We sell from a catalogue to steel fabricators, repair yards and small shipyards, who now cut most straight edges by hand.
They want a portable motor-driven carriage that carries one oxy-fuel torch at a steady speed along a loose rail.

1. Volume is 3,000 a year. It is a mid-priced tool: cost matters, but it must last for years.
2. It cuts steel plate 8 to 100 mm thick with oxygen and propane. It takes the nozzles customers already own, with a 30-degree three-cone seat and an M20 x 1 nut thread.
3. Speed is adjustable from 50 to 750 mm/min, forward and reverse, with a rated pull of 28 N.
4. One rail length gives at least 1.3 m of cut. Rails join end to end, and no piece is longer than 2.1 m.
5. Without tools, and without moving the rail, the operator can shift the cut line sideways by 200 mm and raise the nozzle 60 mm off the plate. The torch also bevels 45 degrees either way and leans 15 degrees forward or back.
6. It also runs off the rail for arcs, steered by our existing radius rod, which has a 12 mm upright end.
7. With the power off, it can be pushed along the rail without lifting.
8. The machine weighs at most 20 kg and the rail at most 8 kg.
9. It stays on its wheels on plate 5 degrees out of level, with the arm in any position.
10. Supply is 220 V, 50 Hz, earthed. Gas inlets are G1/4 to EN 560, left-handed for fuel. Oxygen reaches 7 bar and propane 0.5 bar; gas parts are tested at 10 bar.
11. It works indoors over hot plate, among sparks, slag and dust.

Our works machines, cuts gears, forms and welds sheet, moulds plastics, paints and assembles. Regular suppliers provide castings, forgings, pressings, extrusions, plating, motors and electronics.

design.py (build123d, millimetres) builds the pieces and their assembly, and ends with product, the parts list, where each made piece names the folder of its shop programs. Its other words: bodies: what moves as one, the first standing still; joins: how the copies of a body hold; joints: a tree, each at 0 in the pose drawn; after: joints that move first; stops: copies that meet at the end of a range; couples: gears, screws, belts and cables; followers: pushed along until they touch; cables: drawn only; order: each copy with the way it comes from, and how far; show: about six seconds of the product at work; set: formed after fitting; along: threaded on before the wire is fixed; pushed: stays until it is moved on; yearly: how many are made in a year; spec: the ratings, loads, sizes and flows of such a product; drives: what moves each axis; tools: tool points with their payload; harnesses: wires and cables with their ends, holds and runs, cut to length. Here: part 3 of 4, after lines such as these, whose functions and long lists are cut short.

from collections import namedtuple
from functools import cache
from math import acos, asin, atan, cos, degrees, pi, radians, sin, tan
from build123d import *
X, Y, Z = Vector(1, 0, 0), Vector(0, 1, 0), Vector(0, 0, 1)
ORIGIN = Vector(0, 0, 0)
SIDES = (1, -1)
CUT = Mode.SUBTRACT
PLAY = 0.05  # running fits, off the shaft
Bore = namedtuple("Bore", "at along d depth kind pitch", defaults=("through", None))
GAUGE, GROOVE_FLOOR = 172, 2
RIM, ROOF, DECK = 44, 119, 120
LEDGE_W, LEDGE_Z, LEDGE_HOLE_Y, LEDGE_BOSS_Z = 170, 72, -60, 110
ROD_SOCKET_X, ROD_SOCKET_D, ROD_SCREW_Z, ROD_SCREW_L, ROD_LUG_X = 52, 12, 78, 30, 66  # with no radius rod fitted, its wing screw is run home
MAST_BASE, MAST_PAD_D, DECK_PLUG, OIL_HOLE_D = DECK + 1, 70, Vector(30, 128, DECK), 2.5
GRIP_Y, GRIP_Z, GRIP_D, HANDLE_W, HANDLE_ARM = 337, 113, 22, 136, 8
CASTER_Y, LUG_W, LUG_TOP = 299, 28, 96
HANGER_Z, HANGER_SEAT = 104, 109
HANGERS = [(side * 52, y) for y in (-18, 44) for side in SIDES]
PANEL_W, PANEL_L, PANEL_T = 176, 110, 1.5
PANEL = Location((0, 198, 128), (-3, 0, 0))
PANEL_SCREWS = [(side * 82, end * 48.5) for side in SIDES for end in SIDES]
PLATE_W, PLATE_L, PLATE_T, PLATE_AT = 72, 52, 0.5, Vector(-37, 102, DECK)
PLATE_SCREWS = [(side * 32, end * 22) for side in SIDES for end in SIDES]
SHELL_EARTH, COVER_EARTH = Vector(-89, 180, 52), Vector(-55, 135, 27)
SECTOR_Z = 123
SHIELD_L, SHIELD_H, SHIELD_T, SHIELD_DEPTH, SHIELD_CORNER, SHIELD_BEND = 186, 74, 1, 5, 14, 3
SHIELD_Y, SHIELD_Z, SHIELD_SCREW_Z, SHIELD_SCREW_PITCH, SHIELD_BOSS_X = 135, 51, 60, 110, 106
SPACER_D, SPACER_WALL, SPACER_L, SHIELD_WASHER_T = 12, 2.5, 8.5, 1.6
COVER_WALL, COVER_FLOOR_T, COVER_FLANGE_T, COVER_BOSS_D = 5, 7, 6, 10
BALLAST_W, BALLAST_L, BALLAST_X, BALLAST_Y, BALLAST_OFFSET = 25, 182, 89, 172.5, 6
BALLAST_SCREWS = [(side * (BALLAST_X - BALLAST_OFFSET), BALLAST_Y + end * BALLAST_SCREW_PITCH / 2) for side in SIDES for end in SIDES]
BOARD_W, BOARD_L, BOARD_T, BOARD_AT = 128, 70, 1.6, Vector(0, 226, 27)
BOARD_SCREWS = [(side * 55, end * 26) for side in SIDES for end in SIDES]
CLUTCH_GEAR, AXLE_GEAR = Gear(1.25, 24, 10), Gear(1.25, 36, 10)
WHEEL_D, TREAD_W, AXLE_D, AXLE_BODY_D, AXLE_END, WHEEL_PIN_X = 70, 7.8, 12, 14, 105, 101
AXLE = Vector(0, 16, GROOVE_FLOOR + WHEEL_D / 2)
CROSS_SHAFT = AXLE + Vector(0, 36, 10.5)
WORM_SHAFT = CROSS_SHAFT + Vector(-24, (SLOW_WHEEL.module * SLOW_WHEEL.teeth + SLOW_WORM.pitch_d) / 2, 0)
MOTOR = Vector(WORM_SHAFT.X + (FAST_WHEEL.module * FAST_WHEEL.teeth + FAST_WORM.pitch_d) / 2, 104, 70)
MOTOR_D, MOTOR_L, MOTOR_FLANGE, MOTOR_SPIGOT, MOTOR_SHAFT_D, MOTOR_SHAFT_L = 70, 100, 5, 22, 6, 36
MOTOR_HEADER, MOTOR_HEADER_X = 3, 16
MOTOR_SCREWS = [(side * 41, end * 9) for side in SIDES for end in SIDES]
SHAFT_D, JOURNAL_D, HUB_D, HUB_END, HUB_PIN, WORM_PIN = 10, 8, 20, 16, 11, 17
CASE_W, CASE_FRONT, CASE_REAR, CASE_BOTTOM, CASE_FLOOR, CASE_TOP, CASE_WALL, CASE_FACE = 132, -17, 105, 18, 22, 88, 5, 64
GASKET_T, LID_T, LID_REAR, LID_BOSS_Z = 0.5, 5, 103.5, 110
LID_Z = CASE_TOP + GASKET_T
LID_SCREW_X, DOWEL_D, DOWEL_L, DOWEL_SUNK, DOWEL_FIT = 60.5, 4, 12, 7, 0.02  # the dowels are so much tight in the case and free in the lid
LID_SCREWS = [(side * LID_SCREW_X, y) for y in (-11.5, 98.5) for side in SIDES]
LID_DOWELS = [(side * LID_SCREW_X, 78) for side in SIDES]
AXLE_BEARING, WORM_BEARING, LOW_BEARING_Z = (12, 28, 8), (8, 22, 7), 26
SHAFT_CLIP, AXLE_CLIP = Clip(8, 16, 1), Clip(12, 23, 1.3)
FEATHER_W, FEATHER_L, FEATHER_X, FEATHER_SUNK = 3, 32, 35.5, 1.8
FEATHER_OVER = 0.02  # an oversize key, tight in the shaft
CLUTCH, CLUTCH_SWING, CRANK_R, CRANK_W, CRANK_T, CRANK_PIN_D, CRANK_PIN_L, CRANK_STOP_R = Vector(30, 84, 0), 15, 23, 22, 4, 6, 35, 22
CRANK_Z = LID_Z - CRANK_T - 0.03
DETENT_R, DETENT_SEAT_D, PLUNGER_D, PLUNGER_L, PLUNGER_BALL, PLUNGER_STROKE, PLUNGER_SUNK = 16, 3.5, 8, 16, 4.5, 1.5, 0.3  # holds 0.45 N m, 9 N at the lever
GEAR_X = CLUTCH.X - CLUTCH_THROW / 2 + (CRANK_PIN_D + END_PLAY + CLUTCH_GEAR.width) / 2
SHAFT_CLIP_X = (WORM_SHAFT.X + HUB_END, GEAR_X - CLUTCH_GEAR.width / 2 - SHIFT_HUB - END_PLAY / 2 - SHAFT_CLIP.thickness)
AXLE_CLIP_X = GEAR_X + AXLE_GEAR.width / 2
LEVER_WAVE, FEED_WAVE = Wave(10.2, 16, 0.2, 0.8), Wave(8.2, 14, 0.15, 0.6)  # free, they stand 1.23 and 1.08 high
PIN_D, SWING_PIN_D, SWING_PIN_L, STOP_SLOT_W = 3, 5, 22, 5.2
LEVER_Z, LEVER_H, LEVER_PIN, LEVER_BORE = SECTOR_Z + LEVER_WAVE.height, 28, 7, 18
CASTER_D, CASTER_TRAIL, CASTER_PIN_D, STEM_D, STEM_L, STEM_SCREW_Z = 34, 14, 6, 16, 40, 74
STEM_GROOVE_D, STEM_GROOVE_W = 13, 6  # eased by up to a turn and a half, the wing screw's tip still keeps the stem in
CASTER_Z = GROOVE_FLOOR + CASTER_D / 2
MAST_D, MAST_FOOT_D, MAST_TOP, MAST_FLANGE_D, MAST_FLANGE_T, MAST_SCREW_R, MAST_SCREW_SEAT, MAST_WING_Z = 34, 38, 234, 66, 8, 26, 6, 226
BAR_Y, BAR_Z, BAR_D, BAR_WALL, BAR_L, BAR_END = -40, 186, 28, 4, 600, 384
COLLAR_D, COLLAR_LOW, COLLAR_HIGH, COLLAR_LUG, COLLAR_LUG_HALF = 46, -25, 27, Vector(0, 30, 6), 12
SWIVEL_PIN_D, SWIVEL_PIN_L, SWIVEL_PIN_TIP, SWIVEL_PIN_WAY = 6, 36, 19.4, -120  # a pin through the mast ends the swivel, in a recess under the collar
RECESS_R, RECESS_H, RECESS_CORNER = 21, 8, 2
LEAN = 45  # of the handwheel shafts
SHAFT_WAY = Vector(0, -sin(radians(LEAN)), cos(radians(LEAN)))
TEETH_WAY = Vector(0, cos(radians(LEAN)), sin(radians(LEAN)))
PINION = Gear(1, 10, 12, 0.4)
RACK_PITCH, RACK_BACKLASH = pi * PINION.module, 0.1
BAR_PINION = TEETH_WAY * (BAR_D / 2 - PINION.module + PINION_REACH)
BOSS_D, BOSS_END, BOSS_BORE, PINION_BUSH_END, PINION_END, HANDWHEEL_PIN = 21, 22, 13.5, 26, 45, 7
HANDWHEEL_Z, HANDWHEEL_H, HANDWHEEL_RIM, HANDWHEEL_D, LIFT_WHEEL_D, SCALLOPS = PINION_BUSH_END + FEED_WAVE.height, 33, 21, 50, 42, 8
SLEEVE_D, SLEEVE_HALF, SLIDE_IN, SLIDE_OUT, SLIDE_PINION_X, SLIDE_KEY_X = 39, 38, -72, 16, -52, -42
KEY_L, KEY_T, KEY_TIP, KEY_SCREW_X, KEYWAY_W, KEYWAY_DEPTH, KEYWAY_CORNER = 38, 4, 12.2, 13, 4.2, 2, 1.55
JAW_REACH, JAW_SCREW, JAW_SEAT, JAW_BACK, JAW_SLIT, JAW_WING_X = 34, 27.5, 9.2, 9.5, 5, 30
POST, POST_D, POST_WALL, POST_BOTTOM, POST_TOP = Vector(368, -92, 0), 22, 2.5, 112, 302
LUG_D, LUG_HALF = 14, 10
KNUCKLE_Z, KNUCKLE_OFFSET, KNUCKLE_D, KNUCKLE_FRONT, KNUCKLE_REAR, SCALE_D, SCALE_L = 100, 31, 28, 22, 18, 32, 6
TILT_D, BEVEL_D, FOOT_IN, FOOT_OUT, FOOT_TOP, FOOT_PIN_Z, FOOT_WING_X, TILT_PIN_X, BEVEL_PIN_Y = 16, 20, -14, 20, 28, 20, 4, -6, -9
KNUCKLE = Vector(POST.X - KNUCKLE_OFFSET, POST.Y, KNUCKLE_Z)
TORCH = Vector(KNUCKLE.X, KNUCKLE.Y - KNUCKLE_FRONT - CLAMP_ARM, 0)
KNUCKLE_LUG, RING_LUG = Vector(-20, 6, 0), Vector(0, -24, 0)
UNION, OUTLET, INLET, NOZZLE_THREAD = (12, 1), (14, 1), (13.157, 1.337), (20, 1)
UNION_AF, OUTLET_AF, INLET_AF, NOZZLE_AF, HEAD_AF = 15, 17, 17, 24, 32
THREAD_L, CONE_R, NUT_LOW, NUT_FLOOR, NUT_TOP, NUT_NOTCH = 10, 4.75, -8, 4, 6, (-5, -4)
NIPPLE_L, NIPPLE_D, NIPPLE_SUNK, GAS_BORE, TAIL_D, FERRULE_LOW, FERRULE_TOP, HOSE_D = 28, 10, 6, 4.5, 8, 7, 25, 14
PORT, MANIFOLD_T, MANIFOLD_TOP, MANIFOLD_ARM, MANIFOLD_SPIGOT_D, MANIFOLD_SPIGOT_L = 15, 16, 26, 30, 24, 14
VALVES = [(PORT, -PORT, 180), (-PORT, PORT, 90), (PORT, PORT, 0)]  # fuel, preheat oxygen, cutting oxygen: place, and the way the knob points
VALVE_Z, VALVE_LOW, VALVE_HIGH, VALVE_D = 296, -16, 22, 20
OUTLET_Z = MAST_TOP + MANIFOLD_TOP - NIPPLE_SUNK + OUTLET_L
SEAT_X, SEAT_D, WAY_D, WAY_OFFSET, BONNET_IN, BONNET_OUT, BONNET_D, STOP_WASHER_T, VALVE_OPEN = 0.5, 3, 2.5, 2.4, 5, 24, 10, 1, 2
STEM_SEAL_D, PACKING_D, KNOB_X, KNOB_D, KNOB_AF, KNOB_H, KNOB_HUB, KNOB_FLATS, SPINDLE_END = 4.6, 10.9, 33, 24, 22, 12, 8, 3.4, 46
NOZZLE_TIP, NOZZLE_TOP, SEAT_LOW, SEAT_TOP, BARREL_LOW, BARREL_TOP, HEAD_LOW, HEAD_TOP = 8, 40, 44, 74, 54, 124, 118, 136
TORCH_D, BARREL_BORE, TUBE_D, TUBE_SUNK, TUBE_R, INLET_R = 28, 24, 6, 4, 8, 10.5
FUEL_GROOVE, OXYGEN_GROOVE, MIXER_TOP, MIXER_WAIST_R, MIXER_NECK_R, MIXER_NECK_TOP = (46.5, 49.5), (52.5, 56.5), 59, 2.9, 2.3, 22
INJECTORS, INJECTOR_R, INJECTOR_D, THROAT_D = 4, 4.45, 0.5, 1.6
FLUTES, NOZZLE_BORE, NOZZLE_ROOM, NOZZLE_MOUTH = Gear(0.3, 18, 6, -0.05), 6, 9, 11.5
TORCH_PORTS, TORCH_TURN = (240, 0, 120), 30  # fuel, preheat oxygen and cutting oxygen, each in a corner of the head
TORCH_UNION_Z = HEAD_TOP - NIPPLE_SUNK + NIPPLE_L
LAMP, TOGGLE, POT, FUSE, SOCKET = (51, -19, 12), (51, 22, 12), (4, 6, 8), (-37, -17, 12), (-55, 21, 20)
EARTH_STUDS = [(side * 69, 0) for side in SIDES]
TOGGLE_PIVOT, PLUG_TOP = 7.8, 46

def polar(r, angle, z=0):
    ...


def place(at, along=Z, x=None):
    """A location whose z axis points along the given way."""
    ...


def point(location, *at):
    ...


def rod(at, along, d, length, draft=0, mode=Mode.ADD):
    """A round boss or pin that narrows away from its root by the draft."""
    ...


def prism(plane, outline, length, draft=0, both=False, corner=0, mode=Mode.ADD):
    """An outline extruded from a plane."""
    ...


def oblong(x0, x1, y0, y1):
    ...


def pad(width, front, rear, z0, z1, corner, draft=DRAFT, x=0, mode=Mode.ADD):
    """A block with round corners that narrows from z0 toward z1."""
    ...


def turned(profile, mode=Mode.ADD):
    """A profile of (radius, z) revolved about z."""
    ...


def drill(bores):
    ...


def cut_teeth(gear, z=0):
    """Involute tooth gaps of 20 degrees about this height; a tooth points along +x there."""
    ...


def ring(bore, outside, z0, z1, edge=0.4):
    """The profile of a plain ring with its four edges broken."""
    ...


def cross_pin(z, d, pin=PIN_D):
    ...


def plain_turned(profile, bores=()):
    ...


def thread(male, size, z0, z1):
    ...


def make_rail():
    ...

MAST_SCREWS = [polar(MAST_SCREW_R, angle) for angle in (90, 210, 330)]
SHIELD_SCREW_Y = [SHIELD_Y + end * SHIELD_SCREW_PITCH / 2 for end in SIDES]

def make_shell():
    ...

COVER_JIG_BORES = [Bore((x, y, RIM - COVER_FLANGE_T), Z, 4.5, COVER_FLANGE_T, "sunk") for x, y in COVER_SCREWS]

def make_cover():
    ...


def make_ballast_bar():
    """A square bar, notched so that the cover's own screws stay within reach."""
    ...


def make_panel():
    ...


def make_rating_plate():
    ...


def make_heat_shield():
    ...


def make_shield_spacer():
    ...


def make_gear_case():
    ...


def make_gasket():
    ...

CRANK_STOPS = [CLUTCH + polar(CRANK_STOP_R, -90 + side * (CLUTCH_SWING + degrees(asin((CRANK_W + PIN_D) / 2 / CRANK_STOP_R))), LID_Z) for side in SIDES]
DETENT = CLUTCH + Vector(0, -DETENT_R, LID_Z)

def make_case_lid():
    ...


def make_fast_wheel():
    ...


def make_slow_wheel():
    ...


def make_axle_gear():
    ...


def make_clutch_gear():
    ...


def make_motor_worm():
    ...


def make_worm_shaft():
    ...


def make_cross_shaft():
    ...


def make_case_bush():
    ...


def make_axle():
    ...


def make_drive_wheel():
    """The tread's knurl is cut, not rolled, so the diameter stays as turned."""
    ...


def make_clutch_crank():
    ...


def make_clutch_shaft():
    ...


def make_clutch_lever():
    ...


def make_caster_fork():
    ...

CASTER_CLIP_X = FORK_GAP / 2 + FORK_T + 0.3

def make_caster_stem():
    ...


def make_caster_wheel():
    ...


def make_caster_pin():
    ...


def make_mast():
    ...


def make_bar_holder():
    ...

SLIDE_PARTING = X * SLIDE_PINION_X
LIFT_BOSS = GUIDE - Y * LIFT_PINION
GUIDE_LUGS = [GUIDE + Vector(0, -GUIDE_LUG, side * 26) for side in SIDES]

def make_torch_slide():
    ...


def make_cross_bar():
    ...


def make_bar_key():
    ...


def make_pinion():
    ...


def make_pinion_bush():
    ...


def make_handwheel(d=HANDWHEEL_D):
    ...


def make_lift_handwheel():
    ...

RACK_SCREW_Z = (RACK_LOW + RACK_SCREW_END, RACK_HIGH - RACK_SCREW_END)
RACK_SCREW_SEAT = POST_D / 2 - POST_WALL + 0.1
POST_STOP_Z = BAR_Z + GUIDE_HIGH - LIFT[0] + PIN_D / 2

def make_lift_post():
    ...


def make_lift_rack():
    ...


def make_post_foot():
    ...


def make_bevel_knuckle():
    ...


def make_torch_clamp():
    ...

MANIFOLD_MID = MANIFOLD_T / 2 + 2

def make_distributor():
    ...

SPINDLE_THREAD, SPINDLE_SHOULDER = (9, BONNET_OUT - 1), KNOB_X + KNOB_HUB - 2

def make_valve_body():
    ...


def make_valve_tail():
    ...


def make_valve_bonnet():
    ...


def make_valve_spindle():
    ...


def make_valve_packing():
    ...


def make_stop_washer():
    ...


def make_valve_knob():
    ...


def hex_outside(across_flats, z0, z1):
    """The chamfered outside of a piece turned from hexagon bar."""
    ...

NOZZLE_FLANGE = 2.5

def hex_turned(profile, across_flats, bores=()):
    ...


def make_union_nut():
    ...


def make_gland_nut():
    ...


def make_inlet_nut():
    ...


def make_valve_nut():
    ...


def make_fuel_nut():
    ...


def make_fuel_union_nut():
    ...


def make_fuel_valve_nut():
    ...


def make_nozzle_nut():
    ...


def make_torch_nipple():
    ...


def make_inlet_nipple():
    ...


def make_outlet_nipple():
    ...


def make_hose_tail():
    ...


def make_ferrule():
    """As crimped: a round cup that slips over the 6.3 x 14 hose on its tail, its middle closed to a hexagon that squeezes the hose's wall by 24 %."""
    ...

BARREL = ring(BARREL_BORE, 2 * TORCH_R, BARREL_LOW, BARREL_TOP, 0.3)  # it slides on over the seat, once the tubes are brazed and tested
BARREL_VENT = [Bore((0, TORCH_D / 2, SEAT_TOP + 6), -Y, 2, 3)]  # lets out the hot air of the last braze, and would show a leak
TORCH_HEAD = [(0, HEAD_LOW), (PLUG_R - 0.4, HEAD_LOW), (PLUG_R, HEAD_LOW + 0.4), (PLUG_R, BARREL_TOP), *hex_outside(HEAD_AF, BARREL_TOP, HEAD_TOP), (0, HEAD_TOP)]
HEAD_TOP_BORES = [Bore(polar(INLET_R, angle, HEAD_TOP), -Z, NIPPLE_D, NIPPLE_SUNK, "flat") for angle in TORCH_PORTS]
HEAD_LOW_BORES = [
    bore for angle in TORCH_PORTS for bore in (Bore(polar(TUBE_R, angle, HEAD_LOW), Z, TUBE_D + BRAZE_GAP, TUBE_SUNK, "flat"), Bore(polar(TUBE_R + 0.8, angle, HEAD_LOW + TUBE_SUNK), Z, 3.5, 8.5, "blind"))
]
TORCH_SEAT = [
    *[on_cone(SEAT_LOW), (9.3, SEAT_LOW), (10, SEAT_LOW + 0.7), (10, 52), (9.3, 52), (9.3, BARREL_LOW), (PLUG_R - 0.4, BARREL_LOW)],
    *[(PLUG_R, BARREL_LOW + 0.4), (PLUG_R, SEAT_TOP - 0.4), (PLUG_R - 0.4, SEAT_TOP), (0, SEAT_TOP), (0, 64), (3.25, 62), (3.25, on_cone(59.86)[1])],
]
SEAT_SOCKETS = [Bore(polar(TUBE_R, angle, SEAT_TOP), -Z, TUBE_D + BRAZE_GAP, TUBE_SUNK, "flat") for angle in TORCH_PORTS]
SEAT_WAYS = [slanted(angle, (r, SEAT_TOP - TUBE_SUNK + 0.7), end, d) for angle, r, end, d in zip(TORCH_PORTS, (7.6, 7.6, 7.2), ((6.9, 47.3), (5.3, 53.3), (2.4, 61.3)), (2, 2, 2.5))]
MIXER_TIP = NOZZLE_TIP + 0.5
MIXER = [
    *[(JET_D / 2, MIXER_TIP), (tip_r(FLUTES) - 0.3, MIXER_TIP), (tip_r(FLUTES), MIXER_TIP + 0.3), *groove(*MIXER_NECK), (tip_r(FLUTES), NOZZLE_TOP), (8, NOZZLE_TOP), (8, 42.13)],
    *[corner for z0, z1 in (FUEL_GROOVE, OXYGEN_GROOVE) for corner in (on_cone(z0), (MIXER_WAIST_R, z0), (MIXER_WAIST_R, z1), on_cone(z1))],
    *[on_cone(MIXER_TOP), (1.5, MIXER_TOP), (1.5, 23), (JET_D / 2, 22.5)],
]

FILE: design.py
# Injectors: oxygen jets of 0.8 mm2 in all cross the fuel groove into throats of 8 mm2 and draw the fuel along. They pass 1.8 m3/h at 3 bar;
# even at 7 bar with the valve wide open, the nozzle's room stays under 0.3 bar and the fuel groove lower still, against 0.5 bar of fuel
INJECTOR_PLACES = [polar(INJECTOR_R, 360 * (k + 0.5) / INJECTORS) for k in range(INJECTORS)]
INJECTOR_JETS = [Bore(at + Z * OXYGEN_GROOVE[0], -Z, INJECTOR_D, OXYGEN_GROOVE[0] - FUEL_GROOVE[1]) for at in INJECTOR_PLACES]
INJECTOR_THROATS = [Bore(at + Z * NOZZLE_TOP, Z, THROAT_D, FUEL_GROOVE[0] - NOZZLE_TOP) for at in INJECTOR_PLACES]
# The mixer's fluted tip centres the nozzle's reamed bore, and parts the gas into a ring of 18 flames
NOZZLE = [
    *[(NOZZLE_BORE / 2, NOZZLE_TIP), (4, NOZZLE_TIP), (6.5, 24), (6.5, NOZZLE_TOP - NOZZLE_FLANGE), (8.5, NOZZLE_TOP - NOZZLE_FLANGE), (8.5, NOZZLE_TOP)],
    *[(NOZZLE_MOUTH / 2, NOZZLE_TOP), (NOZZLE_ROOM / 2, NOZZLE_TOP - (NOZZLE_MOUTH - NOZZLE_ROOM) / 2), (NOZZLE_ROOM / 2, 20), (NOZZLE_BORE / 2, 19.1)],
]
TUBE_LOW, TUBE_TOP = SEAT_TOP - TUBE_SUNK, HEAD_LOW + TUBE_SUNK - 0.3


def make_torch_barrel():
    return plain_turned(BARREL, BARREL_VENT)


def make_torch_head():
    return hex_turned(TORCH_HEAD, HEAD_AF, HEAD_TOP_BORES + HEAD_LOW_BORES)


def make_torch_seat():
    return plain_turned(TORCH_SEAT, SEAT_SOCKETS + SEAT_WAYS)


def make_gas_tube():
    return plain_turned(oblong(TUBE_D / 2 - 1, TUBE_D / 2, TUBE_LOW, TUBE_TOP))


def make_mixer():
    with BuildPart() as mixer:
        turned(MIXER)
        cut_teeth(FLUTES, MIXER_TIP + FLUTES.width / 2)
        drill(INJECTOR_THROATS + INJECTOR_JETS)
    return mixer.part


def make_nozzle():
    return plain_turned(NOZZLE)


def make_speed_board():
    with BuildPart() as board:
        with BuildSketch():
            Rectangle(BOARD_W, BOARD_L)
            with Locations(*BOARD_SCREWS):
                Circle(1.6, mode=CUT)
        extrude(amount=BOARD_T)
    return board.part


# ---------------------------------------------------------------- bought parts


def make_motor():
    with BuildPart() as motor:
        r, bore = MOTOR_D / 2, MOTOR_SHAFT_D / 2 + 0.03
        turned([(bore, -3), (MOTOR_SPIGOT / 2 - 0.02, -3), (MOTOR_SPIGOT / 2 - 0.02, 0), (r, 0), (r, 78), (r - 1, 78), (r - 1, MOTOR_L - 5), (r - 6, MOTOR_L), (0, MOTOR_L), (0, 90), (bore, 90)])
        pad(92, -15, 15, 0, MOTOR_FLANGE, 5, 0)
        rod((-r - 4, 0, 87), X, 12, MOTOR_D + 8)  # brush caps
        pad(13, -4.5, 4.5, MOTOR_L, MOTOR_L + MOTOR_HEADER, 0, 0, -MOTOR_HEADER_X)  # header: armature and earth
        rod(ORIGIN, Z, 2 * bore, 90, mode=CUT)
        drill([Bore((x, y, 0), Z, 4.5, MOTOR_FLANGE) for x, y in MOTOR_SCREWS])
    return motor.part


def make_motor_shaft():
    return plain_turned(oblong(0, MOTOR_SHAFT_D / 2 - 0.005, -MOTOR_SHAFT_L, 89.9), cross_pin(WORM_SHAFT.Y + WORM_PIN - MOTOR.Y, MOTOR_SHAFT_D, 2))


def make_bearing_rings(bore, outside, width):
    race = bore / 2 + 0.16 * (outside - bore)
    return plain_turned(oblong(bore / 2, race, 0, width)), plain_turned(ring(2 * race + 0.1, outside, 0, width, 0.3))


def make_washer(bore, outside, thickness):
    return plain_turned(oblong(bore / 2, outside / 2, 0, thickness))


def make_wave_washer(bore, outside, thickness, height):
    """Three waves, at the working height."""
    wave = (height - thickness) / 2
    rims = [Edge.make_spline([polar(d / 2, angle, wave * (1 + cos(radians(3 * angle)))) for angle in range(0, 360, 10)], periodic=True) for d in (bore, outside)]
    with BuildPart() as washer:
        extrude(Face.make_surface_from_curves(*rims), thickness, Z)
    return washer.part


def make_e_clip(bore, outside, thickness):
    with BuildPart() as clip:
        turned(oblong(bore / 2, outside / 2, 0, thickness))
        prism(Plane.XY, oblong(0, outside, -0.42 * bore, 0.42 * bore), thickness, mode=CUT)
    return clip.part


def make_dowel(d, length):
    return plain_turned([(0, 0), (0.4 * d, 0), (d / 2, 0.1 * d), (d / 2, length - 0.1 * d), (0.4 * d, length), (0, length)])


def make_spring_pin(d, length, hollow=0.6):
    with BuildPart() as pin:
        turned(ring(hollow * d, d, -length / 2, length / 2, 0.15))
        prism(Plane.XY.offset(-length / 2), oblong(0, d, -0.1, 0.1), length, mode=CUT)
    return pin.part


def make_detent_plunger():
    r, room = PLUNGER_D / 2, PLUNGER_BALL / 2 + 0.05
    with BuildPart() as plunger:
        turned([(0, -PLUNGER_L), (r - 0.7, -PLUNGER_L), (r, 0.7 - PLUNGER_L), (r, -0.7), (r - 0.7, 0), (room - 0.1, 0), (room - 0.1, -0.25), (room, -0.25), (room, -10), (0, -10)])
        with Locations((0, 0, -PLUNGER_L)):
            Box(PLUNGER_D, 1.2, 3, mode=CUT)
    return plunger.part


def make_detent_ball():
    with BuildPart() as ball:
        with Locations(Z * (PLUNGER_STROKE - PLUNGER_BALL / 2)):
            Sphere(PLUNGER_BALL / 2)
    return ball.part


def make_feather_key():
    with BuildPart() as key:
        with BuildSketch():
            SlotOverall(FEATHER_L, FEATHER_W + FEATHER_OVER)
        extrude(amount=FEATHER_W)
    return key.part


def shank(d, length):
    return [(0, -length), (0.4 * d, -length), (d / 2, 0.1 * d - length), (d / 2, 0)]


def make_pan_screw(d, length):
    head, height = {3: (5.6, 2.4), 4: (8, 3.1), 5: (9.5, 3.7)}[d]
    with BuildPart() as screw:
        turned([*shank(d, length), (head / 2, 0), (head / 2, height), (0, height)])
        fillet(screw.edges().group_by(Axis.Z)[-1], height / 2)
        with Locations(Pos(0, 0, height), Location((0, 0, height), 90)):
            Box(0.55 * head, 0.2 * d, height, mode=CUT)
    return screw.part


def make_cap_screw(d, length):
    with BuildPart() as screw:
        turned([*shank(d, length), (0.75 * d + 0.5, 0), (0.75 * d + 0.5, d), (0, d)])
        with BuildSketch(Plane.XY.offset(d)):
            RegularPolygon((d - 1) / 2, 6, major_radius=False)
        extrude(amount=-0.55 * d, mode=CUT)
    return screw.part


def make_sunk_screw(d, length):
    with BuildPart() as screw:
        turned([*shank(d, length)[:-1], (d / 2, -0.62 * d), (1.12 * d, 0), (0, 0)])
        with BuildSketch():
            RegularPolygon(0.31 * d, 6, major_radius=False)
        extrude(amount=-0.4 * d, mode=CUT)
    return screw.part


def make_set_screw(d, length):
    with BuildPart() as screw:
        turned([*shank(d, length), (0, 0)])
        with BuildSketch():
            RegularPolygon(d / 4, 6, major_radius=False)
        extrude(amount=-0.4 * d, mode=CUT)
    return screw.part


def make_hex_bolt():
    return hex_turned([*shank(6, 30), *hex_outside(10, 0, 4), (0, 4)], 10)


def make_nut(d, across_flats, height):
    return hex_turned(oblong(d / 2, 0.56 * across_flats, 0, height), across_flats)


def make_knob_nut():
    return hex_turned([(1.5, 0), *hex_outside(5.5, 0, 2.4), (2.5, 3.5), (2.2, 4), (1.5, 4)], 5.5)


WING_L = 20


def make_wing_screw(length=WING_L):
    with BuildPart() as screw:
        turned([*shank(5, length), (5.5, 0), (4.5, 6.5), (0, 6.5)])
        for side in SIDES:
            prism(Plane.XZ.offset(-1.1), [(side * 2, 0.5), (side * 14.5, 6.5), (side * 10.5, 15), (side * 2, 6.5)], 2.2, corner=2.5)
    return screw.part


def make_clamp_lever():
    with BuildPart() as lever:
        turned([*shank(8, 25), (7, 0), (7, 3), (5.5, 4), (5.5, 20), (0, 20)])
        arm = Vector(sin(radians(42)), 0, cos(radians(42)))
        rod(Z * 20, arm, 10, 48, 1.5)
        with Locations(Z * 20):
            Sphere(6.5)
        with Locations(Z * 20 + arm * 48):
            Sphere(7.5)
    return lever.part


def solder_tags(places, z):
    with Locations(*[(x, y, z - 2.5) for x, y in places]):
        Box(0.8, 2.8, 5)


TOGGLE_TAGS = [(x, y) for x in (-5.25, 5.25) for y in (-9.5, 0, 9.5)]
SOCKET_TAGS = [(4.5, -3), (0, 4.5), (-4.5, -3)]  # live, neutral, earth
POT_FLAT = oblong(-4, 4, -4, -1.5)
PAIR_TAGS, POT_TAGS = [(-3, 0), (3, 0)], [(-5, 8), (0, 8), (5, 8)]


def make_toggle_switch():
    with BuildPart() as switch:
        pad(19, -14.5, 14.5, -20, 0, 1, 0)
        turned([(0, 0), (6, 0), (6, 11.2), (5.2, 12), (4.35, 12), (4.35, 3), (0, 3)])
        solder_tags(TOGGLE_TAGS, -20)
    return switch.part


def make_toggle_lever():
    with BuildPart() as lever:
        Sphere(4.3)
        rod(ORIGIN, Z, 4, 19, -2.5)
        with Locations(Z * 19):
            Sphere(3)
    return lever.part


def panel_unit(profile, tags):
    with BuildPart() as unit:
        turned(profile)
        solder_tags(tags, min(z for _, z in profile))
    return unit.part


def make_potentiometer():
    return panel_unit([(0, -11), (12, -11), (12, 0), (4, 0), (4, 8), (3.03, 8), (3.03, -6), (0, -6)], POT_TAGS)


def make_pot_shaft():
    with BuildPart() as shaft:
        turned(oblong(0, 3, -5.95, 20))
        prism(Plane.XY.offset(9), POT_FLAT, 11, mode=CUT)
    return shaft.part


def make_speed_knob():
    with BuildPart() as knob:
        turned([(8, 3), (14, 3), (14, 5), (11, 7), (9.5, 21), (8.5, 22), (0, 22), (0, 20), (3, 20), (3, 9), (8, 9)])
        prism(Plane.XY.offset(10), POT_FLAT, 10)
        for k in range(10):
            rod(polar(12, 36 * k, 7.5), Z, 4, 15, -4, CUT)
        prism(Plane.XY.offset(21.5), oblong(-0.4, 0.4, 3, 10), 1, mode=CUT)  # index line
    return knob.part


def make_pilot_lamp():
    with BuildPart() as lamp:
        turned([(0, -20), (5, -20), (5, -10), (6, -10), (6, PANEL_T), (7.5, PANEL_T), (7.5, 3), (6, 3), (6, 9), (0, 9)])
        fillet(lamp.edges().group_by(Axis.Z)[-1], 4.5)
        solder_tags(PAIR_TAGS, -20)
    return lamp.part


def make_fuse_holder():
    return panel_unit([(0, -18), (5, -18), (5, -9), (6, -9), (6, PANEL_T), (7.5, PANEL_T), (7.5, 5), (6.5, 5), (5.5, 15), (0, 15)], PAIR_TAGS)


def make_mains_socket():
    return panel_unit([(0, -9), (10, -9), (10, PANEL_T), (12, PANEL_T), (12, 4), (9, 4), (9, 12), (0, 12)], SOCKET_TAGS)


def make_mains_plug():
    with BuildPart() as plug:
        turned([(9, 5.5), (11.5, 5.5), (11.5, 15), (9, 16), (8, 32), (6, 34), (5.5, PLUG_TOP), (0, PLUG_TOP), (0, 12), (9, 12)])
        for k in range(12):
            rod(polar(12, 30 * k, 5), Z, 2.4, 11, mode=CUT)
    return plug.part


def make_dust_cap():
    with BuildPart() as cap:
        rod(Z * 4, Z, 23, 1.2)
        pad(7, 8, 50, 4, 5.2, 2, 0)
        rod((0, 34, 4), Z, 22, 9)
        rod((0, 34, 6), Z, 17.5, 7, mode=CUT)
        rod(Z * 4, Z, 18, 2, mode=CUT)
    return cap.part


# ---------------------------------------------------------------- where the pieces stand

MESH = degrees(atan((CROSS_SHAFT - AXLE).Z / (CROSS_SHAFT - AXLE).Y))
ON_AXLE = place(AXLE, X, Y) * Rot(0, 0, (MESH * (1 + CLUTCH_GEAR.teeth / AXLE_GEAR.teeth) + 180 / AXLE_GEAR.teeth) % (360 / AXLE_GEAR.teeth))
ON_CROSS_SHAFT = place(CROSS_SHAFT, X, Y)
ON_MOTOR = place(MOTOR, Y, -X)
ON_MOTOR_WORM = ON_MOTOR * Pos(0, 0, WORM_SHAFT.Y - MOTOR.Y)
ON_FAST_WHEEL = Pos(WORM_SHAFT.X, WORM_SHAFT.Y, MOTOR.Z)
ON_CLUTCH = Location(CLUTCH, -CLUTCH_SWING)
ON_BAR = Location((0, BAR_Y, BAR_Z), (LEAN - 90, 0, 0))
FLIP, ACROSS = Rot(0, 180, 0), Rot(90, 0, 0)
AXLE_ENDS = [ON_AXLE, ON_AXLE * FLIP]
AXLE_BEARINGS = [end * Pos(0, 0, CASE_FACE - AXLE_BEARING[2]) for end in AXLE_ENDS]
WORM_BEARINGS = [Pos(WORM_SHAFT.X, WORM_SHAFT.Y, z) for z in (LOW_BEARING_Z, LID_Z)]
CASTERS = [Pos(side * GAUGE / 2, CASTER_Y, RIM) for side in SIDES]
CASTER_AXLES = [place((side * GAUGE / 2, CASTER_Y - CASTER_TRAIL, CASTER_Z), X * side, Z) for side in SIDES]
BAR_AT, SLIDE_AT = Vector(0, BAR_Y, BAR_Z), Vector(POST.X, BAR_Y, BAR_Z)
SLIDE_PHASE = (POST.X + SLIDE_PINION_X) % RACK_PITCH / RACK_PITCH * 360 / PINION.teeth
PINIONS = [
    place(BAR_AT + BAR_PINION, SHAFT_WAY, -TEETH_WAY),
    place(SLIDE_AT + SLIDE_PARTING + BAR_PINION, SHAFT_WAY, -TEETH_WAY) * Rot(0, 0, -SLIDE_PHASE),
    place(SLIDE_AT + LIFT_BOSS, X, Y),
]
KEYS = [place(at, SHAFT_WAY, X) for at in (BAR_AT, SLIDE_AT + X * SLIDE_KEY_X)]
WING_SCREWS = [
    *[place((side * GAUGE / 2, CASTER_Y + STEM_GROOVE_D / 2 + WING_L, STEM_SCREW_Z), Y, Z) for side in SIDES],
    place((0, (MANIFOLD_SPIGOT_D - PLAY) / 2 + WING_L, MAST_WING_Z), Y, X),
    *[KEYS[0] * Pos(side * JAW_WING_X, -JAW_SCREW, JAW_SEAT) for side in SIDES],
    KEYS[1] * Pos(0, -JAW_SCREW, JAW_SEAT),
    *[place(SLIDE_AT + at + X * LUG_HALF, X, Y) for at in GUIDE_LUGS],
    place(POST + Vector(FOOT_WING_X, (PLAY - TILT_D) / 2 - WING_L, KNUCKLE_Z), -Y, Z),
    place(KNUCKLE + KNUCKLE_LUG + Z * LUG_HALF, Z, X),
    place(TORCH + RING_LUG + Vector(-LUG_HALF, 0, KNUCKLE_Z), -X, Z),
]
STOP_PINS = [*[Pos(at) for at in CRANK_STOPS], place(POST + Vector(0, POST_D / 2 - 1, POST_STOP_Z), Y)]
SWING_PINS = [place(POST + Vector(TILT_PIN_X, 0, KNUCKLE_Z - 3.8), -Z), place(KNUCKLE + Vector(0, BEVEL_PIN_Y, -2.3), -Z)]
SWIVEL_PIN = place(polar(SWIVEL_PIN_TIP - SWIVEL_PIN_L / 2, SWIVEL_PIN_WAY, BAR_Z + COLLAR_LOW + RECESS_H / 2), polar(1, SWIVEL_PIN_WAY), Z)
SHIELD_BOLTS = [place((SHIELD_BOSS_X + 2 * (SPACER_L + SHIELD_T), y, SHIELD_SCREW_Z), X) for y in SHIELD_SCREW_Y]
BALL_Z = CRANK_Z + CRANK_T + (PLUNGER_BALL**2 - DETENT_SEAT_D**2) ** 0.5 / 2
HUB_PINS = [
    ON_AXLE * Pos(0, 0, GEAR_X - HUB_PIN) * Rot(-90, 0, 0),
    ON_CROSS_SHAFT * Pos(0, 0, WORM_SHAFT.X + HUB_PIN) * Rot(-90, 0, 0),
    ON_FAST_WHEEL * Pos(0, 0, HUB_PIN) * ACROSS,
    *[end * Pos(0, 0, WHEEL_PIN_X) * Rot(-90, 0, 0) for end in AXLE_ENDS],
]
KNOB_PINS = [*[at * Pos(0, 0, HANDWHEEL_Z + HANDWHEEL_PIN) * ACROSS for at in PINIONS], ON_CLUTCH * place(Z * (LEVER_Z + LEVER_PIN), X)]
ON_DISTRIBUTOR = Location((0, 0, MAST_TOP), -90)
ON_VALVES = [ON_DISTRIBUTOR * Location((x, y, VALVE_Z - MAST_TOP), angle) for x, y, angle in VALVES]
SPINDLES = [at * place(ORIGIN, X, Y) for at in ON_VALVES]
OUTLETS = [at * Pos(0, 0, OUTLET_Z - VALVE_Z) for at in ON_VALVES]
ON_TORCH = Location(TORCH, TORCH_TURN)
TORCH_UNIONS = [ON_TORCH * Location(polar(INLET_R, angle, TORCH_UNION_Z), angle) for angle in TORCH_PORTS]
VALVE_UNIONS = [at * Pos(0, 0, VALVE_HIGH) for at in ON_VALVES]
INLETS = [ON_DISTRIBUTOR * place((NIPPLE_SUNK - NIPPLE_L - MANIFOLD_ARM, side * PORT, MANIFOLD_MID), -X, Y) for side in (-1, 1)]  # fuel, oxygen
UNIONS = VALVE_UNIONS + TORCH_UNIONS + INLETS
ON_LAMP, ON_TOGGLE, ON_POT, ON_FUSE, ON_SOCKET = (PANEL * Pos(x, y, 0) for x, y, _ in (LAMP, TOGGLE, POT, FUSE, SOCKET))
STUDS = [PANEL * Pos(x, y, 0) for x, y in EARTH_STUDS]
EARTH_BOSSES = [place(SHELL_EARTH, -Z), Pos(COVER_EARTH)]  # masked from the paint
M4_NUT, PANEL_NUT, RING_TAG, LOCK_WASHER = 3.2, 2.5, 0.8, 0.5

if __name__ == "__main__":
    axle_inner, axle_outer = make_bearing_rings(*AXLE_BEARING)
    worm_inner, worm_outer = make_bearing_rings(*WORM_BEARING)
    inlet_nipple, outlet_nipple, torch_nipple, valve_body = make_inlet_nipple(), make_outlet_nipple(), make_torch_nipple(), make_valve_body()

    def copies(piece, places):
        return [at * piece for at in places]

    assembly = Compound(children=[
        Location() * make_rail(),  # Rail-1
        Location() * make_shell(),  # Shell-1
        Location() * make_cover(),  # Bottom cover-1
        PANEL * make_panel(),  # Panel-1
        Pos(PLATE_AT) * make_rating_plate(),  # Rating plate-1
        *copies(make_heat_shield(), [place((SHIELD_BOSS_X + SPACER_L + k * (SPACER_L + SHIELD_T), SHIELD_Y, SHIELD_Z), X, Y) for k in range(2)]),  # Heat shield
        *copies(make_shield_spacer(), [place((SHIELD_BOSS_X + k * (SPACER_L + SHIELD_T), y, SHIELD_SCREW_Z), X) for k in range(2) for y in SHIELD_SCREW_Y]),  # Shield spacer
        *copies(make_washer(6.4, 12, SHIELD_WASHER_T), SHIELD_BOLTS),  # Shield washer
        *copies(make_hex_bolt(), [at * Pos(0, 0, SHIELD_WASHER_T) for at in SHIELD_BOLTS]),  # Shield bolt
        Pos(DECK_PLUG) * make_set_screw(6, 6),  # Deck plug-1
        place((LEDGE_W / 2, LEDGE_HOLE_Y, ROD_SCREW_Z), X, Y) * make_wing_screw(ROD_SCREW_L),  # Rod screw-1
        Location() * make_gear_case(),  # Gear case-1
        Pos(0, 0, CASE_TOP) * make_gasket(),  # Gasket-1
        Location() * make_case_lid(),  # Case lid-1
        *copies(make_dowel(DOWEL_D, DOWEL_L), [Pos(x, y, CASE_TOP - DOWEL_SUNK) for x, y in LID_DOWELS]),  # Lid dowel
        ON_MOTOR * make_motor(),  # Motor-1
        ON_MOTOR * make_motor_shaft(),  # Motor shaft-1

        ON_MOTOR_WORM * make_motor_worm(),  # Motor worm-1
        ON_MOTOR_WORM * Pos(0, 0, WORM_PIN) * ACROSS * make_spring_pin(2, 10),  # Worm pin-1
        Location(WORM_SHAFT, -90) * make_worm_shaft(),  # Worm shaft-1
        ON_FAST_WHEEL * make_fast_wheel(),  # First worm wheel-1
        ON_CROSS_SHAFT * Pos(0, 0, WORM_SHAFT.X) * make_slow_wheel(),  # Second worm wheel-1
        ON_CROSS_SHAFT * make_cross_shaft(),  # Cross shaft-1
        ON_CROSS_SHAFT * place((SHAFT_D / 2 - FEATHER_SUNK, 0, FEATHER_X), X, Z) * make_feather_key(),  # Feather key-1
        ON_CROSS_SHAFT * Pos(0, 0, GEAR_X) * make_clutch_gear(),  # Clutch gear-1
        *copies(make_e_clip(*SHAFT_CLIP), [ON_CROSS_SHAFT * Location((0, 0, x), -90) for x in SHAFT_CLIP_X]),  # Shaft clip
        *copies(make_case_bush(), [place(CROSS_SHAFT + X * side * CASE_FACE, X * side) for side in SIDES]),  # Case bush
        ON_AXLE * make_axle(),  # Axle-1
        ON_AXLE * Pos(0, 0, GEAR_X) * FLIP * make_axle_gear(),  # Axle gear-1
        place(AXLE + X * AXLE_CLIP_X, X, -Z) * make_e_clip(*AXLE_CLIP),  # Axle clip-1
        *copies(make_drive_wheel(), [end * Pos(0, 0, GAUGE / 2) for end in AXLE_ENDS]),  # Drive wheel
        *copies(axle_inner, AXLE_BEARINGS),  # Axle bearing inner
        *copies(axle_outer, AXLE_BEARINGS),  # Axle bearing outer
        *copies(worm_inner, WORM_BEARINGS),  # Worm bearing inner
        *copies(worm_outer, WORM_BEARINGS),  # Worm bearing outer
        *copies(make_spring_pin(PIN_D, 20), HUB_PINS),  # Hub pin
        ON_CLUTCH * Pos(0, 0, CRANK_Z) * make_clutch_crank(),  # Clutch crank-1
        ON_CLUTCH * Pos(0, 0, CRANK_Z) * make_clutch_shaft(),  # Clutch shaft-1
        ON_CLUTCH * Pos(0, -CRANK_R, CRANK_Z + CRANK_T - CRANK_PIN_L) * make_dowel(CRANK_PIN_D, CRANK_PIN_L),  # Crank pin-1
        place(DETENT + Z * PLUNGER_SUNK, -Z) * make_detent_plunger(),  # Detent plunger-1
        place((DETENT.X, DETENT.Y, BALL_Z + PLUNGER_STROKE - PLUNGER_BALL / 2), -Z) * make_detent_ball(),  # Detent ball-1
        ON_CLUTCH * Pos(0, 0, LEVER_Z) * make_clutch_lever(),  # Clutch lever-1
        ON_CLUTCH * Pos(0, 0, SECTOR_Z) * make_wave_washer(*LEVER_WAVE),  # Lever wave washer-1
        *copies(make_caster_fork(), CASTERS),  # Caster fork
        *copies(make_caster_stem(), CASTERS),  # Caster stem
        *copies(make_caster_wheel(), CASTER_AXLES),  # Caster wheel
        *copies(make_caster_pin(), CASTER_AXLES),  # Caster pin
        *copies(make_e_clip(5, 11, 0.7), [at * Pos(0, 0, CASTER_CLIP_X) for at in CASTER_AXLES]),  # Caster clip
        Pos(0, 0, MAST_BASE) * make_mast(),  # Mast-1
        SWIVEL_PIN * make_spring_pin(SWIVEL_PIN_D, SWIVEL_PIN_L),  # Swivel pin-1
        Pos(0, 0, BAR_Z) * make_bar_holder(),  # Bar holder-1
        place(COLLAR_LUG + Vector(COLLAR_LUG_HALF, 0, BAR_Z), X, Y) * Rot(0, 0, -20) * make_clamp_lever(),  # Clamp lever-1
        ON_BAR * make_cross_bar(),  # Cross bar-1
        Pos(SLIDE_AT) * make_torch_slide(),  # Torch slide-1
        *copies(make_bar_key(), [at * Pos(0, 0, -KEY_T / 2) for at in KEYS]),  # Bar key
        *copies(make_pan_screw(4, 12), [at * Pos(side * KEY_SCREW_X, -JAW_SCREW, JAW_SEAT + 0.8) for at in KEYS for side in SIDES]),  # Key screw
        *copies(make_washer(4.3, 9, 0.8), [at * Pos(side * KEY_SCREW_X, -JAW_SCREW, JAW_SEAT) for at in KEYS for side in SIDES]),  # Key washer
        *copies(make_pinion(), PINIONS),  # Pinion
        *copies(make_pinion_bush(), PINIONS),  # Pinion bush
        *copies(make_wave_washer(*FEED_WAVE), [at * Pos(0, 0, PINION_BUSH_END) for at in PINIONS]),  # Wave washer
        *copies(make_handwheel(), [at * Pos(0, 0, HANDWHEEL_Z) for at in PINIONS[:2]]),  # Handwheel
        PINIONS[2] * Pos(0, 0, HANDWHEEL_Z) * make_lift_handwheel(),  # Lift handwheel-1
        *copies(make_spring_pin(PIN_D, 16), KNOB_PINS),  # Knob pin
        Pos(POST) * make_lift_post(),  # Lift post-1
        Pos(POST) * make_lift_rack(),  # Lift rack-1
        *copies(make_pan_screw(3, 8), [place(POST + Vector(0, -RACK_SCREW_SEAT, z), Y) for z in RACK_SCREW_Z]),  # Rack screw
        Pos(POST + Z * KNUCKLE_Z) * make_post_foot(),  # Post foot-1
        place(POST + Z * (KNUCKLE_Z + FOOT_PIN_Z), Y) * make_spring_pin(PIN_D, 26),  # Foot pin-1
        Pos(KNUCKLE) * make_bevel_knuckle(),  # Bevel knuckle-1
        Pos(TORCH + Z * KNUCKLE_Z) * make_torch_clamp(),  # Torch clamp-1
        *copies(make_wing_screw(), WING_SCREWS),  # Wing screw
        *copies(make_spring_pin(PIN_D, 10), STOP_PINS),  # Stop pin
        *copies(make_spring_pin(SWING_PIN_D, SWING_PIN_L, 0.8), SWING_PINS),  # Swing pin
        ON_TORCH * make_torch_barrel(),  # Torch barrel-1
        ON_TORCH * make_torch_head(),  # Torch head-1
        ON_TORCH * make_torch_seat(),  # Torch seat-1
        *copies(make_gas_tube(), [ON_TORCH * Pos(polar(TUBE_R, angle)) for angle in TORCH_PORTS]),  # Gas tube
        TORCH_UNIONS[0] * torch_nipple,  # Fuel torch nipple-1
        *copies(torch_nipple, TORCH_UNIONS[1:]),  # Torch nipple
        ON_TORCH * make_mixer(),  # Mixer-1
        ON_TORCH * make_nozzle(),  # Nozzle-1
        Pos(TORCH + Z * SEAT_LOW) * FLIP * make_nozzle_nut(),  # Nozzle nut-1
        ON_DISTRIBUTOR * make_distributor(),  # Distributor-1
        INLETS[0] * inlet_nipple,  # Fuel nipple-1
        INLETS[1] * inlet_nipple,  # Oxygen nipple-1
        INLETS[0] * make_fuel_nut(),  # Fuel nut-1
        INLETS[1] * make_inlet_nut(),  # Oxygen nut-1
        ON_VALVES[0] * valve_body,  # Fuel valve body-1
        *copies(valve_body, ON_VALVES[1:]),  # Valve body
        OUTLETS[0] * outlet_nipple,  # Fuel outlet nipple-1
        *copies(outlet_nipple, OUTLETS[1:]),  # Outlet nipple
        *copies(make_valve_tail(), OUTLETS),  # Valve tail
        OUTLETS[0] * make_fuel_valve_nut(),  # Fuel valve nut-1
        *copies(make_valve_nut(), OUTLETS[1:]),  # Valve nut
        *copies(make_valve_bonnet(), SPINDLES),  # Valve bonnet
        *copies(make_valve_spindle(), SPINDLES),  # Valve spindle
        *copies(make_stop_washer(), [at * Pos(0, 0, BONNET_OUT) for at in SPINDLES]),  # Stop washer
        *copies(make_valve_packing(), [at * Pos(0, 0, BONNET_OUT + STOP_WASHER_T) for at in SPINDLES]),  # Valve packing
        *copies(make_gland_nut(), [at * Pos(0, 0, BONNET_OUT) for at in SPINDLES]),  # Gland nut
        *copies(make_valve_knob(), [at * Pos(0, 0, KNOB_X) for at in SPINDLES]),  # Valve knob
        *copies(make_knob_nut(), [at * Pos(0, 0, KNOB_X + KNOB_HUB) for at in SPINDLES]),  # Knob nut
        *copies(make_fuel_union_nut(), [VALVE_UNIONS[0], TORCH_UNIONS[0]]),  # Fuel union nut
        *copies(make_union_nut(), VALVE_UNIONS[1:] + TORCH_UNIONS[1:]),  # Union nut
        *copies(make_hose_tail(), UNIONS),  # Hose tail
        *copies(make_ferrule(), UNIONS),  # Ferrule
        Pos(BOARD_AT) * make_speed_board(),  # Speed board-1
        ON_TOGGLE * make_toggle_switch(),  # Direction switch-1
        ON_TOGGLE * Pos(0, 0, TOGGLE_PIVOT) * make_toggle_lever(),  # Switch lever-1
        ON_POT * make_potentiometer(),  # Potentiometer-1
        ON_POT * make_pot_shaft(),  # Potentiometer shaft-1
        ON_POT * Pos(0, 0, PANEL_T) * make_nut(8, 11, 2),  # Potentiometer nut-1
        ON_POT * make_speed_knob(),  # Speed knob-1
        ON_LAMP * make_pilot_lamp(),  # Pilot lamp-1
        ON_FUSE * make_fuse_holder(),  # Fuse holder-1
        *copies(make_nut(12, 15, PANEL_NUT), [ON_TOGGLE * Pos(0, 0, PANEL_T), ON_LAMP * Pos(0, 0, -PANEL_NUT), ON_FUSE * Pos(0, 0, -PANEL_NUT)]),  # Panel nut
        ON_SOCKET * make_mains_socket(),  # Mains socket-1
        ON_SOCKET * Pos(0, 0, -3) * make_nut(20, 23, 3),  # Socket nut-1
        ON_SOCKET * make_dust_cap(),  # Dust cap-1
        ON_SOCKET * make_mains_plug(),  # Mains plug-1
        *copies(make_pan_screw(4, 12), [at * Pos(0, 0, PANEL_T) for at in STUDS]),  # Earth stud
        *copies(make_nut(4, 7, M4_NUT), [at * Pos(0, 0, -z) for z in (M4_NUT, 2 * M4_NUT + RING_TAG + LOCK_WASHER) for at in STUDS]),  # Earth nut
        *copies(make_washer(4.3, 8, LOCK_WASHER), [at * Pos(0, 0, -M4_NUT - RING_TAG - LOCK_WASHER) for at in STUDS] + [at * Pos(0, 0, RING_TAG) for at in EARTH_BOSSES]),  # Earth lock washer
        *copies(make_pan_screw(4, 8), [at * Pos(0, 0, RING_TAG + LOCK_WASHER) for at in EARTH_BOSSES]),  # Earth screw
        *copies(make_pan_screw(4, 8), [PANEL * Pos(x, y, PANEL_T) for x, y in PANEL_SCREWS]),  # Panel screw
        *copies(make_pan_screw(3, 6), [Pos(PLATE_AT + Vector(x, y, PLATE_T)) for x, y in PLATE_SCREWS]),  # Plate screw
        *copies(make_pan_screw(3, 8), [Pos(BOARD_AT + Vector(x, y, BOARD_T)) for x, y in BOARD_SCREWS]),  # Board screw
        *copies(make_sunk_screw(4, 16), [place(bore.at, -Z) for bore in COVER_JIG_BORES]),  # Cover screw
        *copies(make_ballast_bar(), [Location((side * BALLAST_X, BALLAST_Y, RIM - COVER_FLANGE_T - BALLAST_W), 90 - 90 * side) for side in SIDES]),  # Ballast bar
        *copies(make_cap_screw(5, 16), [Pos(x, y, RIM) for x, y in BALLAST_SCREWS]),  # Ballast screw
        *copies(make_pan_screw(5, 16), [Pos(at + Z * (MAST_BASE + MAST_SCREW_SEAT)) for at in MAST_SCREWS]),  # Mast screw
        *copies(make_cap_screw(5, 16), [Pos(x, y, HANGER_SEAT) for x, y in HANGERS]),  # Hanger screw
        *copies(make_cap_screw(4, 12), [Pos(x, y, LID_Z + LID_T) for x, y in LID_SCREWS]),  # Lid screw
        *copies(make_cap_screw(4, 12), [ON_MOTOR * Pos(x, y, MOTOR_FLANGE) for x, y in MOTOR_SCREWS]),  # Motor screw
    ])


# ---------------------------------------------------------------- the product


def named(piece, *numbers):
    return [f"{piece}-{n}" for n in numbers or (1,)]


def first(count, *pieces):
    return [f"{piece}-{n + 1}" for piece in pieces for n in range(count)]


def axis_of(location):
    return Plane(location).z_dir


def made(folder, material, finish, *threads):
    return {"folder": folder, "material": material, "finish": finish, **({"threads": list(threads)} if threads else {})}


def unit(name, material, finish, grams, *threads):
    return {"bought": name, "material": material, "finish": finish, "grams": grams, **({"threads": list(threads)} if threads else {})}


def spring_pin(size, grams, duty="heavy"):
    """Drawn as it sits, sprung shut from a tenth over its hole."""
    return {**unit(f"slotted spring pin ISO {8752 if duty == 'heavy' else 13337} {size}, {duty} duty", "spring steel", "oiled spring steel", grams), "flexible": True}


def wave_washer(size, shaft, newtons, grams):
    return {**unit(f"wave spring washer {size}, for {shaft} mm shaft, {newtons} N", "spring steel", "bright steel", grams), "flexible": True}


def put(what, way=None, travel=40, **more):
    return {"put": [what] if isinstance(what, str) else what, **({"from": way, "travel": travel} if way is not None else {}), **more}


def group(name, *steps):
    return {"group": name, "steps": list(steps)}


def wing(n):
    return put(f"Wing screw-{n}", axis_of(WING_SCREWS[n - 1]), 22)


def pin(piece, n, places):
    return put(f"{piece}-{n}", axis_of(places[n - 1]), 25)


def hinge(name, on, moves, at, axis, swing=None, **more):
    return {"name": name, "type": "hinge", "on": on, "moves": moves, "at": at, "axis": axis, **({"range": swing} if swing else {}), **more}


def slide(name, on, moves, at, axis, stroke, **more):
    return {"name": name, "type": "slide", "on": on, "moves": moves, "at": at, "axis": axis, "range": stroke, **more}


def feed_steps(n):
    """Pinion, bush, wave washer, handwheel and pin of one rack feed."""
    way = axis_of(PINIONS[n - 1])
    parts = [put(f"Pinion-{n}"), put(f"Pinion bush-{n}", way), put(f"Wave washer-{n}", way), put(HANDWHEELS[n - 1], way), pin("Knob pin", n, KNOB_PINS)]
    return group(f"feed {n}", *parts)


def valve_steps(n):
    way = axis_of(SPINDLES[n - 1])
    along = [f"Valve bonnet-{n}", f"Valve spindle-{n}", f"Stop washer-{n}", f"Valve packing-{n}", f"Gland nut-{n}", f"Valve knob-{n}", f"Knob nut-{n}"]
    return group(f"valve {n}", put(f"Valve tail-{n}"), put(VALVE_NUTS[n - 1], Z), put(VALVE_BODIES[n - 1], Z), *[put(copy, way, 50) for copy in along])


def union_steps(n):
    way = axis_of(UNIONS[n - 1])
    return group(f"hose end {n}", put(f"Hose tail-{n}"), put(HOSE_NUTS[n - 1], way), put(f"Ferrule-{n}", way))


def hose_end(n):
    return {"on": f"Hose tail-{n}", "by": "fitting", "at": point(UNIONS[n - 1], 0, 0, FERRULE_TOP), "out": axis_of(UNIONS[n - 1])}


def in_tail(n):
    return point(UNIONS[n - 1], 0, 0, FERRULE_TOP - 2)


def trailing_end(at, out):
    return {"by": "open", "body": "carriage", "at": at, "out": out}


def handle_tie(y, z):
    return {"tie": {"tie": "Shell-1", "at": (-30, GRIP_Y + y, GRIP_Z + z), "along": -X}}


def hose(name, colour, start, end, way, holds=None):
    cable = {"kind": f"{colour} rubber gas hose", "d": HOSE_D, "colour": colour, "from": "a", "to": "b"}
    return {"name": name, "ends": {"a": start, "b": end}, "holds": holds or {}, "runs": [["a", *way, "b"]], "cables": [cable]}


def earth_tag(n, out):
    return {"on": f"Earth stud-{n}", "by": "ring M4", "at": point(STUDS[n - 1], 0, 0, -M4_NUT), "out": out, "row": -PANEL_UP}


def casting_tag(n, out):
    return {"on": f"Earth screw-{n}", "by": "ring M4", "at": EARTH_BOSSES[n - 1].position, "out": out, "row": axis_of(EARTH_BOSSES[n - 1])}


def tags(copy, location, places, z, names):
    pins = {name: point(location, x, y, z - 5) for name, (x, y) in zip(names, places)}
    return {"on": copy, "by": "solder", "at": sum(pins.values(), ORIGIN) / len(pins), "out": -PANEL_UP, "pins": pins}


CAST, BRASS, STEEL, TURNING, C45, BRONZE = "aluminium A380", "brass C360", "mild steel S235", "free-cutting steel 11SMnPb30", "steel C45", "phosphor bronze"
BODY_PAINT, FITTING_PAINT = "#c3cbd1 paint", "#b4b9c0 paint"
MOTOR_NAME = "permanent-magnet DC motor 70 x 100, 110 V, 30 W, 3600 rpm, ball bearings"
SWITCH_NAME = "reversing toggle KN3 with solder tags, two poles, on-off-on, 6 A 250 V"
POT_NAME = "rotary potentiometer 24 mm, 4k7 linear, 2 W, insulated flatted shaft, M8"
PLUNGER_NAME = "ball plunger M8 x 16, slot, steel, 15 to 30 N"
HANDWHEELS = ["Handwheel-1", "Handwheel-2", "Lift handwheel-1"]
FEEDS = ["cross handwheel", "slide handwheel", "lift handwheel"]
VALVE_NAMES = ["fuel valve", "preheat valve", "cutting valve"]
HOSE_NUTS = ["Fuel union nut-1", *named("Union nut", 1, 2), "Fuel union nut-2", *named("Union nut", 3, 4), "Fuel nut-1", "Oxygen nut-1"]
VALVE_BODIES, VALVE_NUTS, OUTLET_NIPPLES, TORCH_NIPPLES = ([f"Fuel {piece.lower()}-1", *first(2, piece)] for piece in ("Valve body", "Valve nut", "Outlet nipple", "Torch nipple"))
PANEL_UP, PANEL_REAR = axis_of(PANEL), Plane(PANEL).y_dir
CORD_CORES = [["L", "L", "L", "brown", 0.5], ["N", "N", "N", "blue", 0.5], ["PE", "PE", "PE", "green-yellow", 0]]
FEED_RATIO = pi * PINION.module * PINION.teeth / 360
NUT_THREAD = (NUT_LOW, NUT_FLOOR - 2.3)

product = {
    "name": "CG1-30 rail-guided gas cutting tractor",
    "yearly": 3000,
    "pieces": {
        "Rail": made("rail", STEEL, "#59606c paint"),
        "Shell": made("shell", CAST, BODY_PAINT),
        "Bottom cover": made("bottom_cover", "cast iron", BODY_PAINT),
        "Ballast bar": made("ballast_bar", STEEL, "zinc steel"),
        "Panel": made("panel", "stainless steel 304", "stainless steel"),
        "Rating plate": made("rating_plate", "aluminium 5052-H32", "aluminium"),
        "Heat shield": made("heat_shield", "steel DC01", "#2b2f36 paint"),
        "Shield spacer": made("shield_spacer", TURNING, "zinc steel"),
        "Gear case": made("gear_case", CAST, "aluminium"),
        "Gasket": made("gasket", "card", "card"),
        "Case lid": made("case_lid", CAST, "aluminium"),
        "Motor worm": made("motor_worm", C45, "steel"),
        "Worm shaft": made("worm_shaft", C45, "steel"),
        "First worm wheel": made("first_worm_wheel", BRONZE, "bronze"),
        "Second worm wheel": made("second_worm_wheel", BRONZE, "bronze"),
        "Cross shaft": made("cross_shaft", C45, "steel"),
        "Clutch gear": made("clutch_gear", C45, "steel"),
        "Case bush": made("case_bush", BRONZE, "bronze"),
        "Axle": made("axle", C45, "steel"),
        "Axle gear": made("axle_gear", C45, "steel"),
        "Drive wheel": made("drive_wheel", TURNING, "zinc steel"),
        "Clutch crank": made("clutch_crank", STEEL, "steel"),
        "Clutch shaft": made("clutch_shaft", STEEL, "steel"),
        "Clutch lever": made("clutch_lever", CAST, "#33363c paint"),
        "Caster fork": made("caster_fork", "steel DC01", "zinc steel"),
        "Caster stem": made("caster_stem", STEEL, "zinc steel"),
        "Caster wheel": made("caster_wheel", TURNING, "zinc steel"),
        "Caster pin": made("caster_pin", TURNING, "zinc steel"),
        "Mast": made("mast", CAST, FITTING_PAINT),
        "Bar holder": made("bar_holder", "aluminium A356", FITTING_PAINT),
        "Cross bar": made("cross_bar", STEEL, "chrome"),
        "Torch slide": made("torch_slide", "aluminium A356", FITTING_PAINT),
        "Bar key": made("bar_key", STEEL, "zinc steel"),
        "Pinion": made("pinion", TURNING, "zinc steel"),
        "Pinion bush": made("pinion_bush", BRASS, "brass"),
        "Handwheel": made("handwheel", CAST, BODY_PAINT),
        "Lift handwheel": made("lift_handwheel", CAST, BODY_PAINT),
        "Lift post": made("lift_post", STEEL, "chrome"),
        "Lift rack": made("lift_rack", BRASS, "brass"),
        "Post foot": made("post_foot", CAST, FITTING_PAINT),
        "Bevel knuckle": made("bevel_knuckle", CAST, FITTING_PAINT),
        "Torch clamp": made("torch_clamp", CAST, FITTING_PAINT),
        "Torch barrel": made("torch_barrel", BRASS, "brass"),
        "Torch head": made("torch_head", BRASS, "brass"),
        "Torch seat": made("torch_seat", BRASS, "brass", thread(True, NOZZLE_THREAD, SEAT_LOW, SEAT_LOW + 8)),
        "Gas tube": made("gas_tube", "brass C260", "brass"),
        "Torch nipple": made("torch_nipple", BRASS, "brass", thread(True, UNION, -THREAD_L, 0)),
        "Mixer": made("mixer", BRASS, "brass"),
        "Nozzle": made("nozzle", "copper", "copper"),
        "Nozzle nut": made("nozzle_nut", BRASS, "brass", thread(False, NOZZLE_THREAD, -7, 4.2)),
        "Distributor": made("distributor", "brass CW617N", "brass"),
        "Outlet nipple": made("outlet_nipple", BRASS, "brass", thread(True, OUTLET, -THREAD_L, 0)),
        "Oxygen nipple": made("oxygen_nipple", BRASS, "brass", thread(True, INLET, -THREAD_L, 0)),
        "Oxygen nut": made("oxygen_nut", BRASS, "brass", thread(False, INLET, *NUT_THREAD)),
        # The threads of the seven fuel pieces are left-handed
        "Fuel nipple": made("fuel_nipple", BRASS, "brass", thread(True, INLET, -THREAD_L, 0)),
        "Fuel nut": made("fuel_nut", BRASS, "brass", thread(False, INLET, *NUT_THREAD)),
        "Fuel outlet nipple": made("fuel_outlet_nipple", BRASS, "brass", thread(True, OUTLET, -THREAD_L, 0)),
        "Fuel valve nut": made("fuel_valve_nut", BRASS, "brass", thread(False, OUTLET, *NUT_THREAD)),
        "Fuel valve body": made("fuel_valve_body", BRASS, "brass", thread(True, UNION, VALVE_HIGH - THREAD_L, VALVE_HIGH)),
        "Fuel union nut": made("fuel_union_nut", BRASS, "brass", thread(False, UNION, *NUT_THREAD)),
        "Fuel torch nipple": made("fuel_torch_nipple", BRASS, "brass", thread(True, UNION, -THREAD_L, 0)),
        "Valve body": made("valve_body", BRASS, "brass", thread(True, UNION, VALVE_HIGH - THREAD_L, VALVE_HIGH)),
        "Valve tail": made("valve_tail", BRASS, "brass"),
        "Valve nut": made("valve_nut", BRASS, "brass", thread(False, OUTLET, *NUT_THREAD)),
        "Valve bonnet": made("valve_bonnet", BRASS, "brass", thread(True, UNION, BONNET_OUT - THREAD_L, BONNET_OUT), thread(False, (6, 1), BONNET_IN, BONNET_OUT)),
        "Valve spindle": made("valve_spindle", "stainless steel 303", "stainless steel", thread(True, (6, 1), *SPINDLE_THREAD), thread(True, (3, 0.5), KNOB_X + KNOB_HUB - 0.4, SPINDLE_END)),
        "Valve packing": made("valve_packing", "PTFE", "white plastic"),
        "Stop washer": made("stop_washer", BRASS, "brass"),
        "Gland nut": made("gland_nut", BRASS, "brass", thread(False, UNION, *NUT_THREAD)),
        "Valve knob": made("valve_knob", BRASS, "brass"),
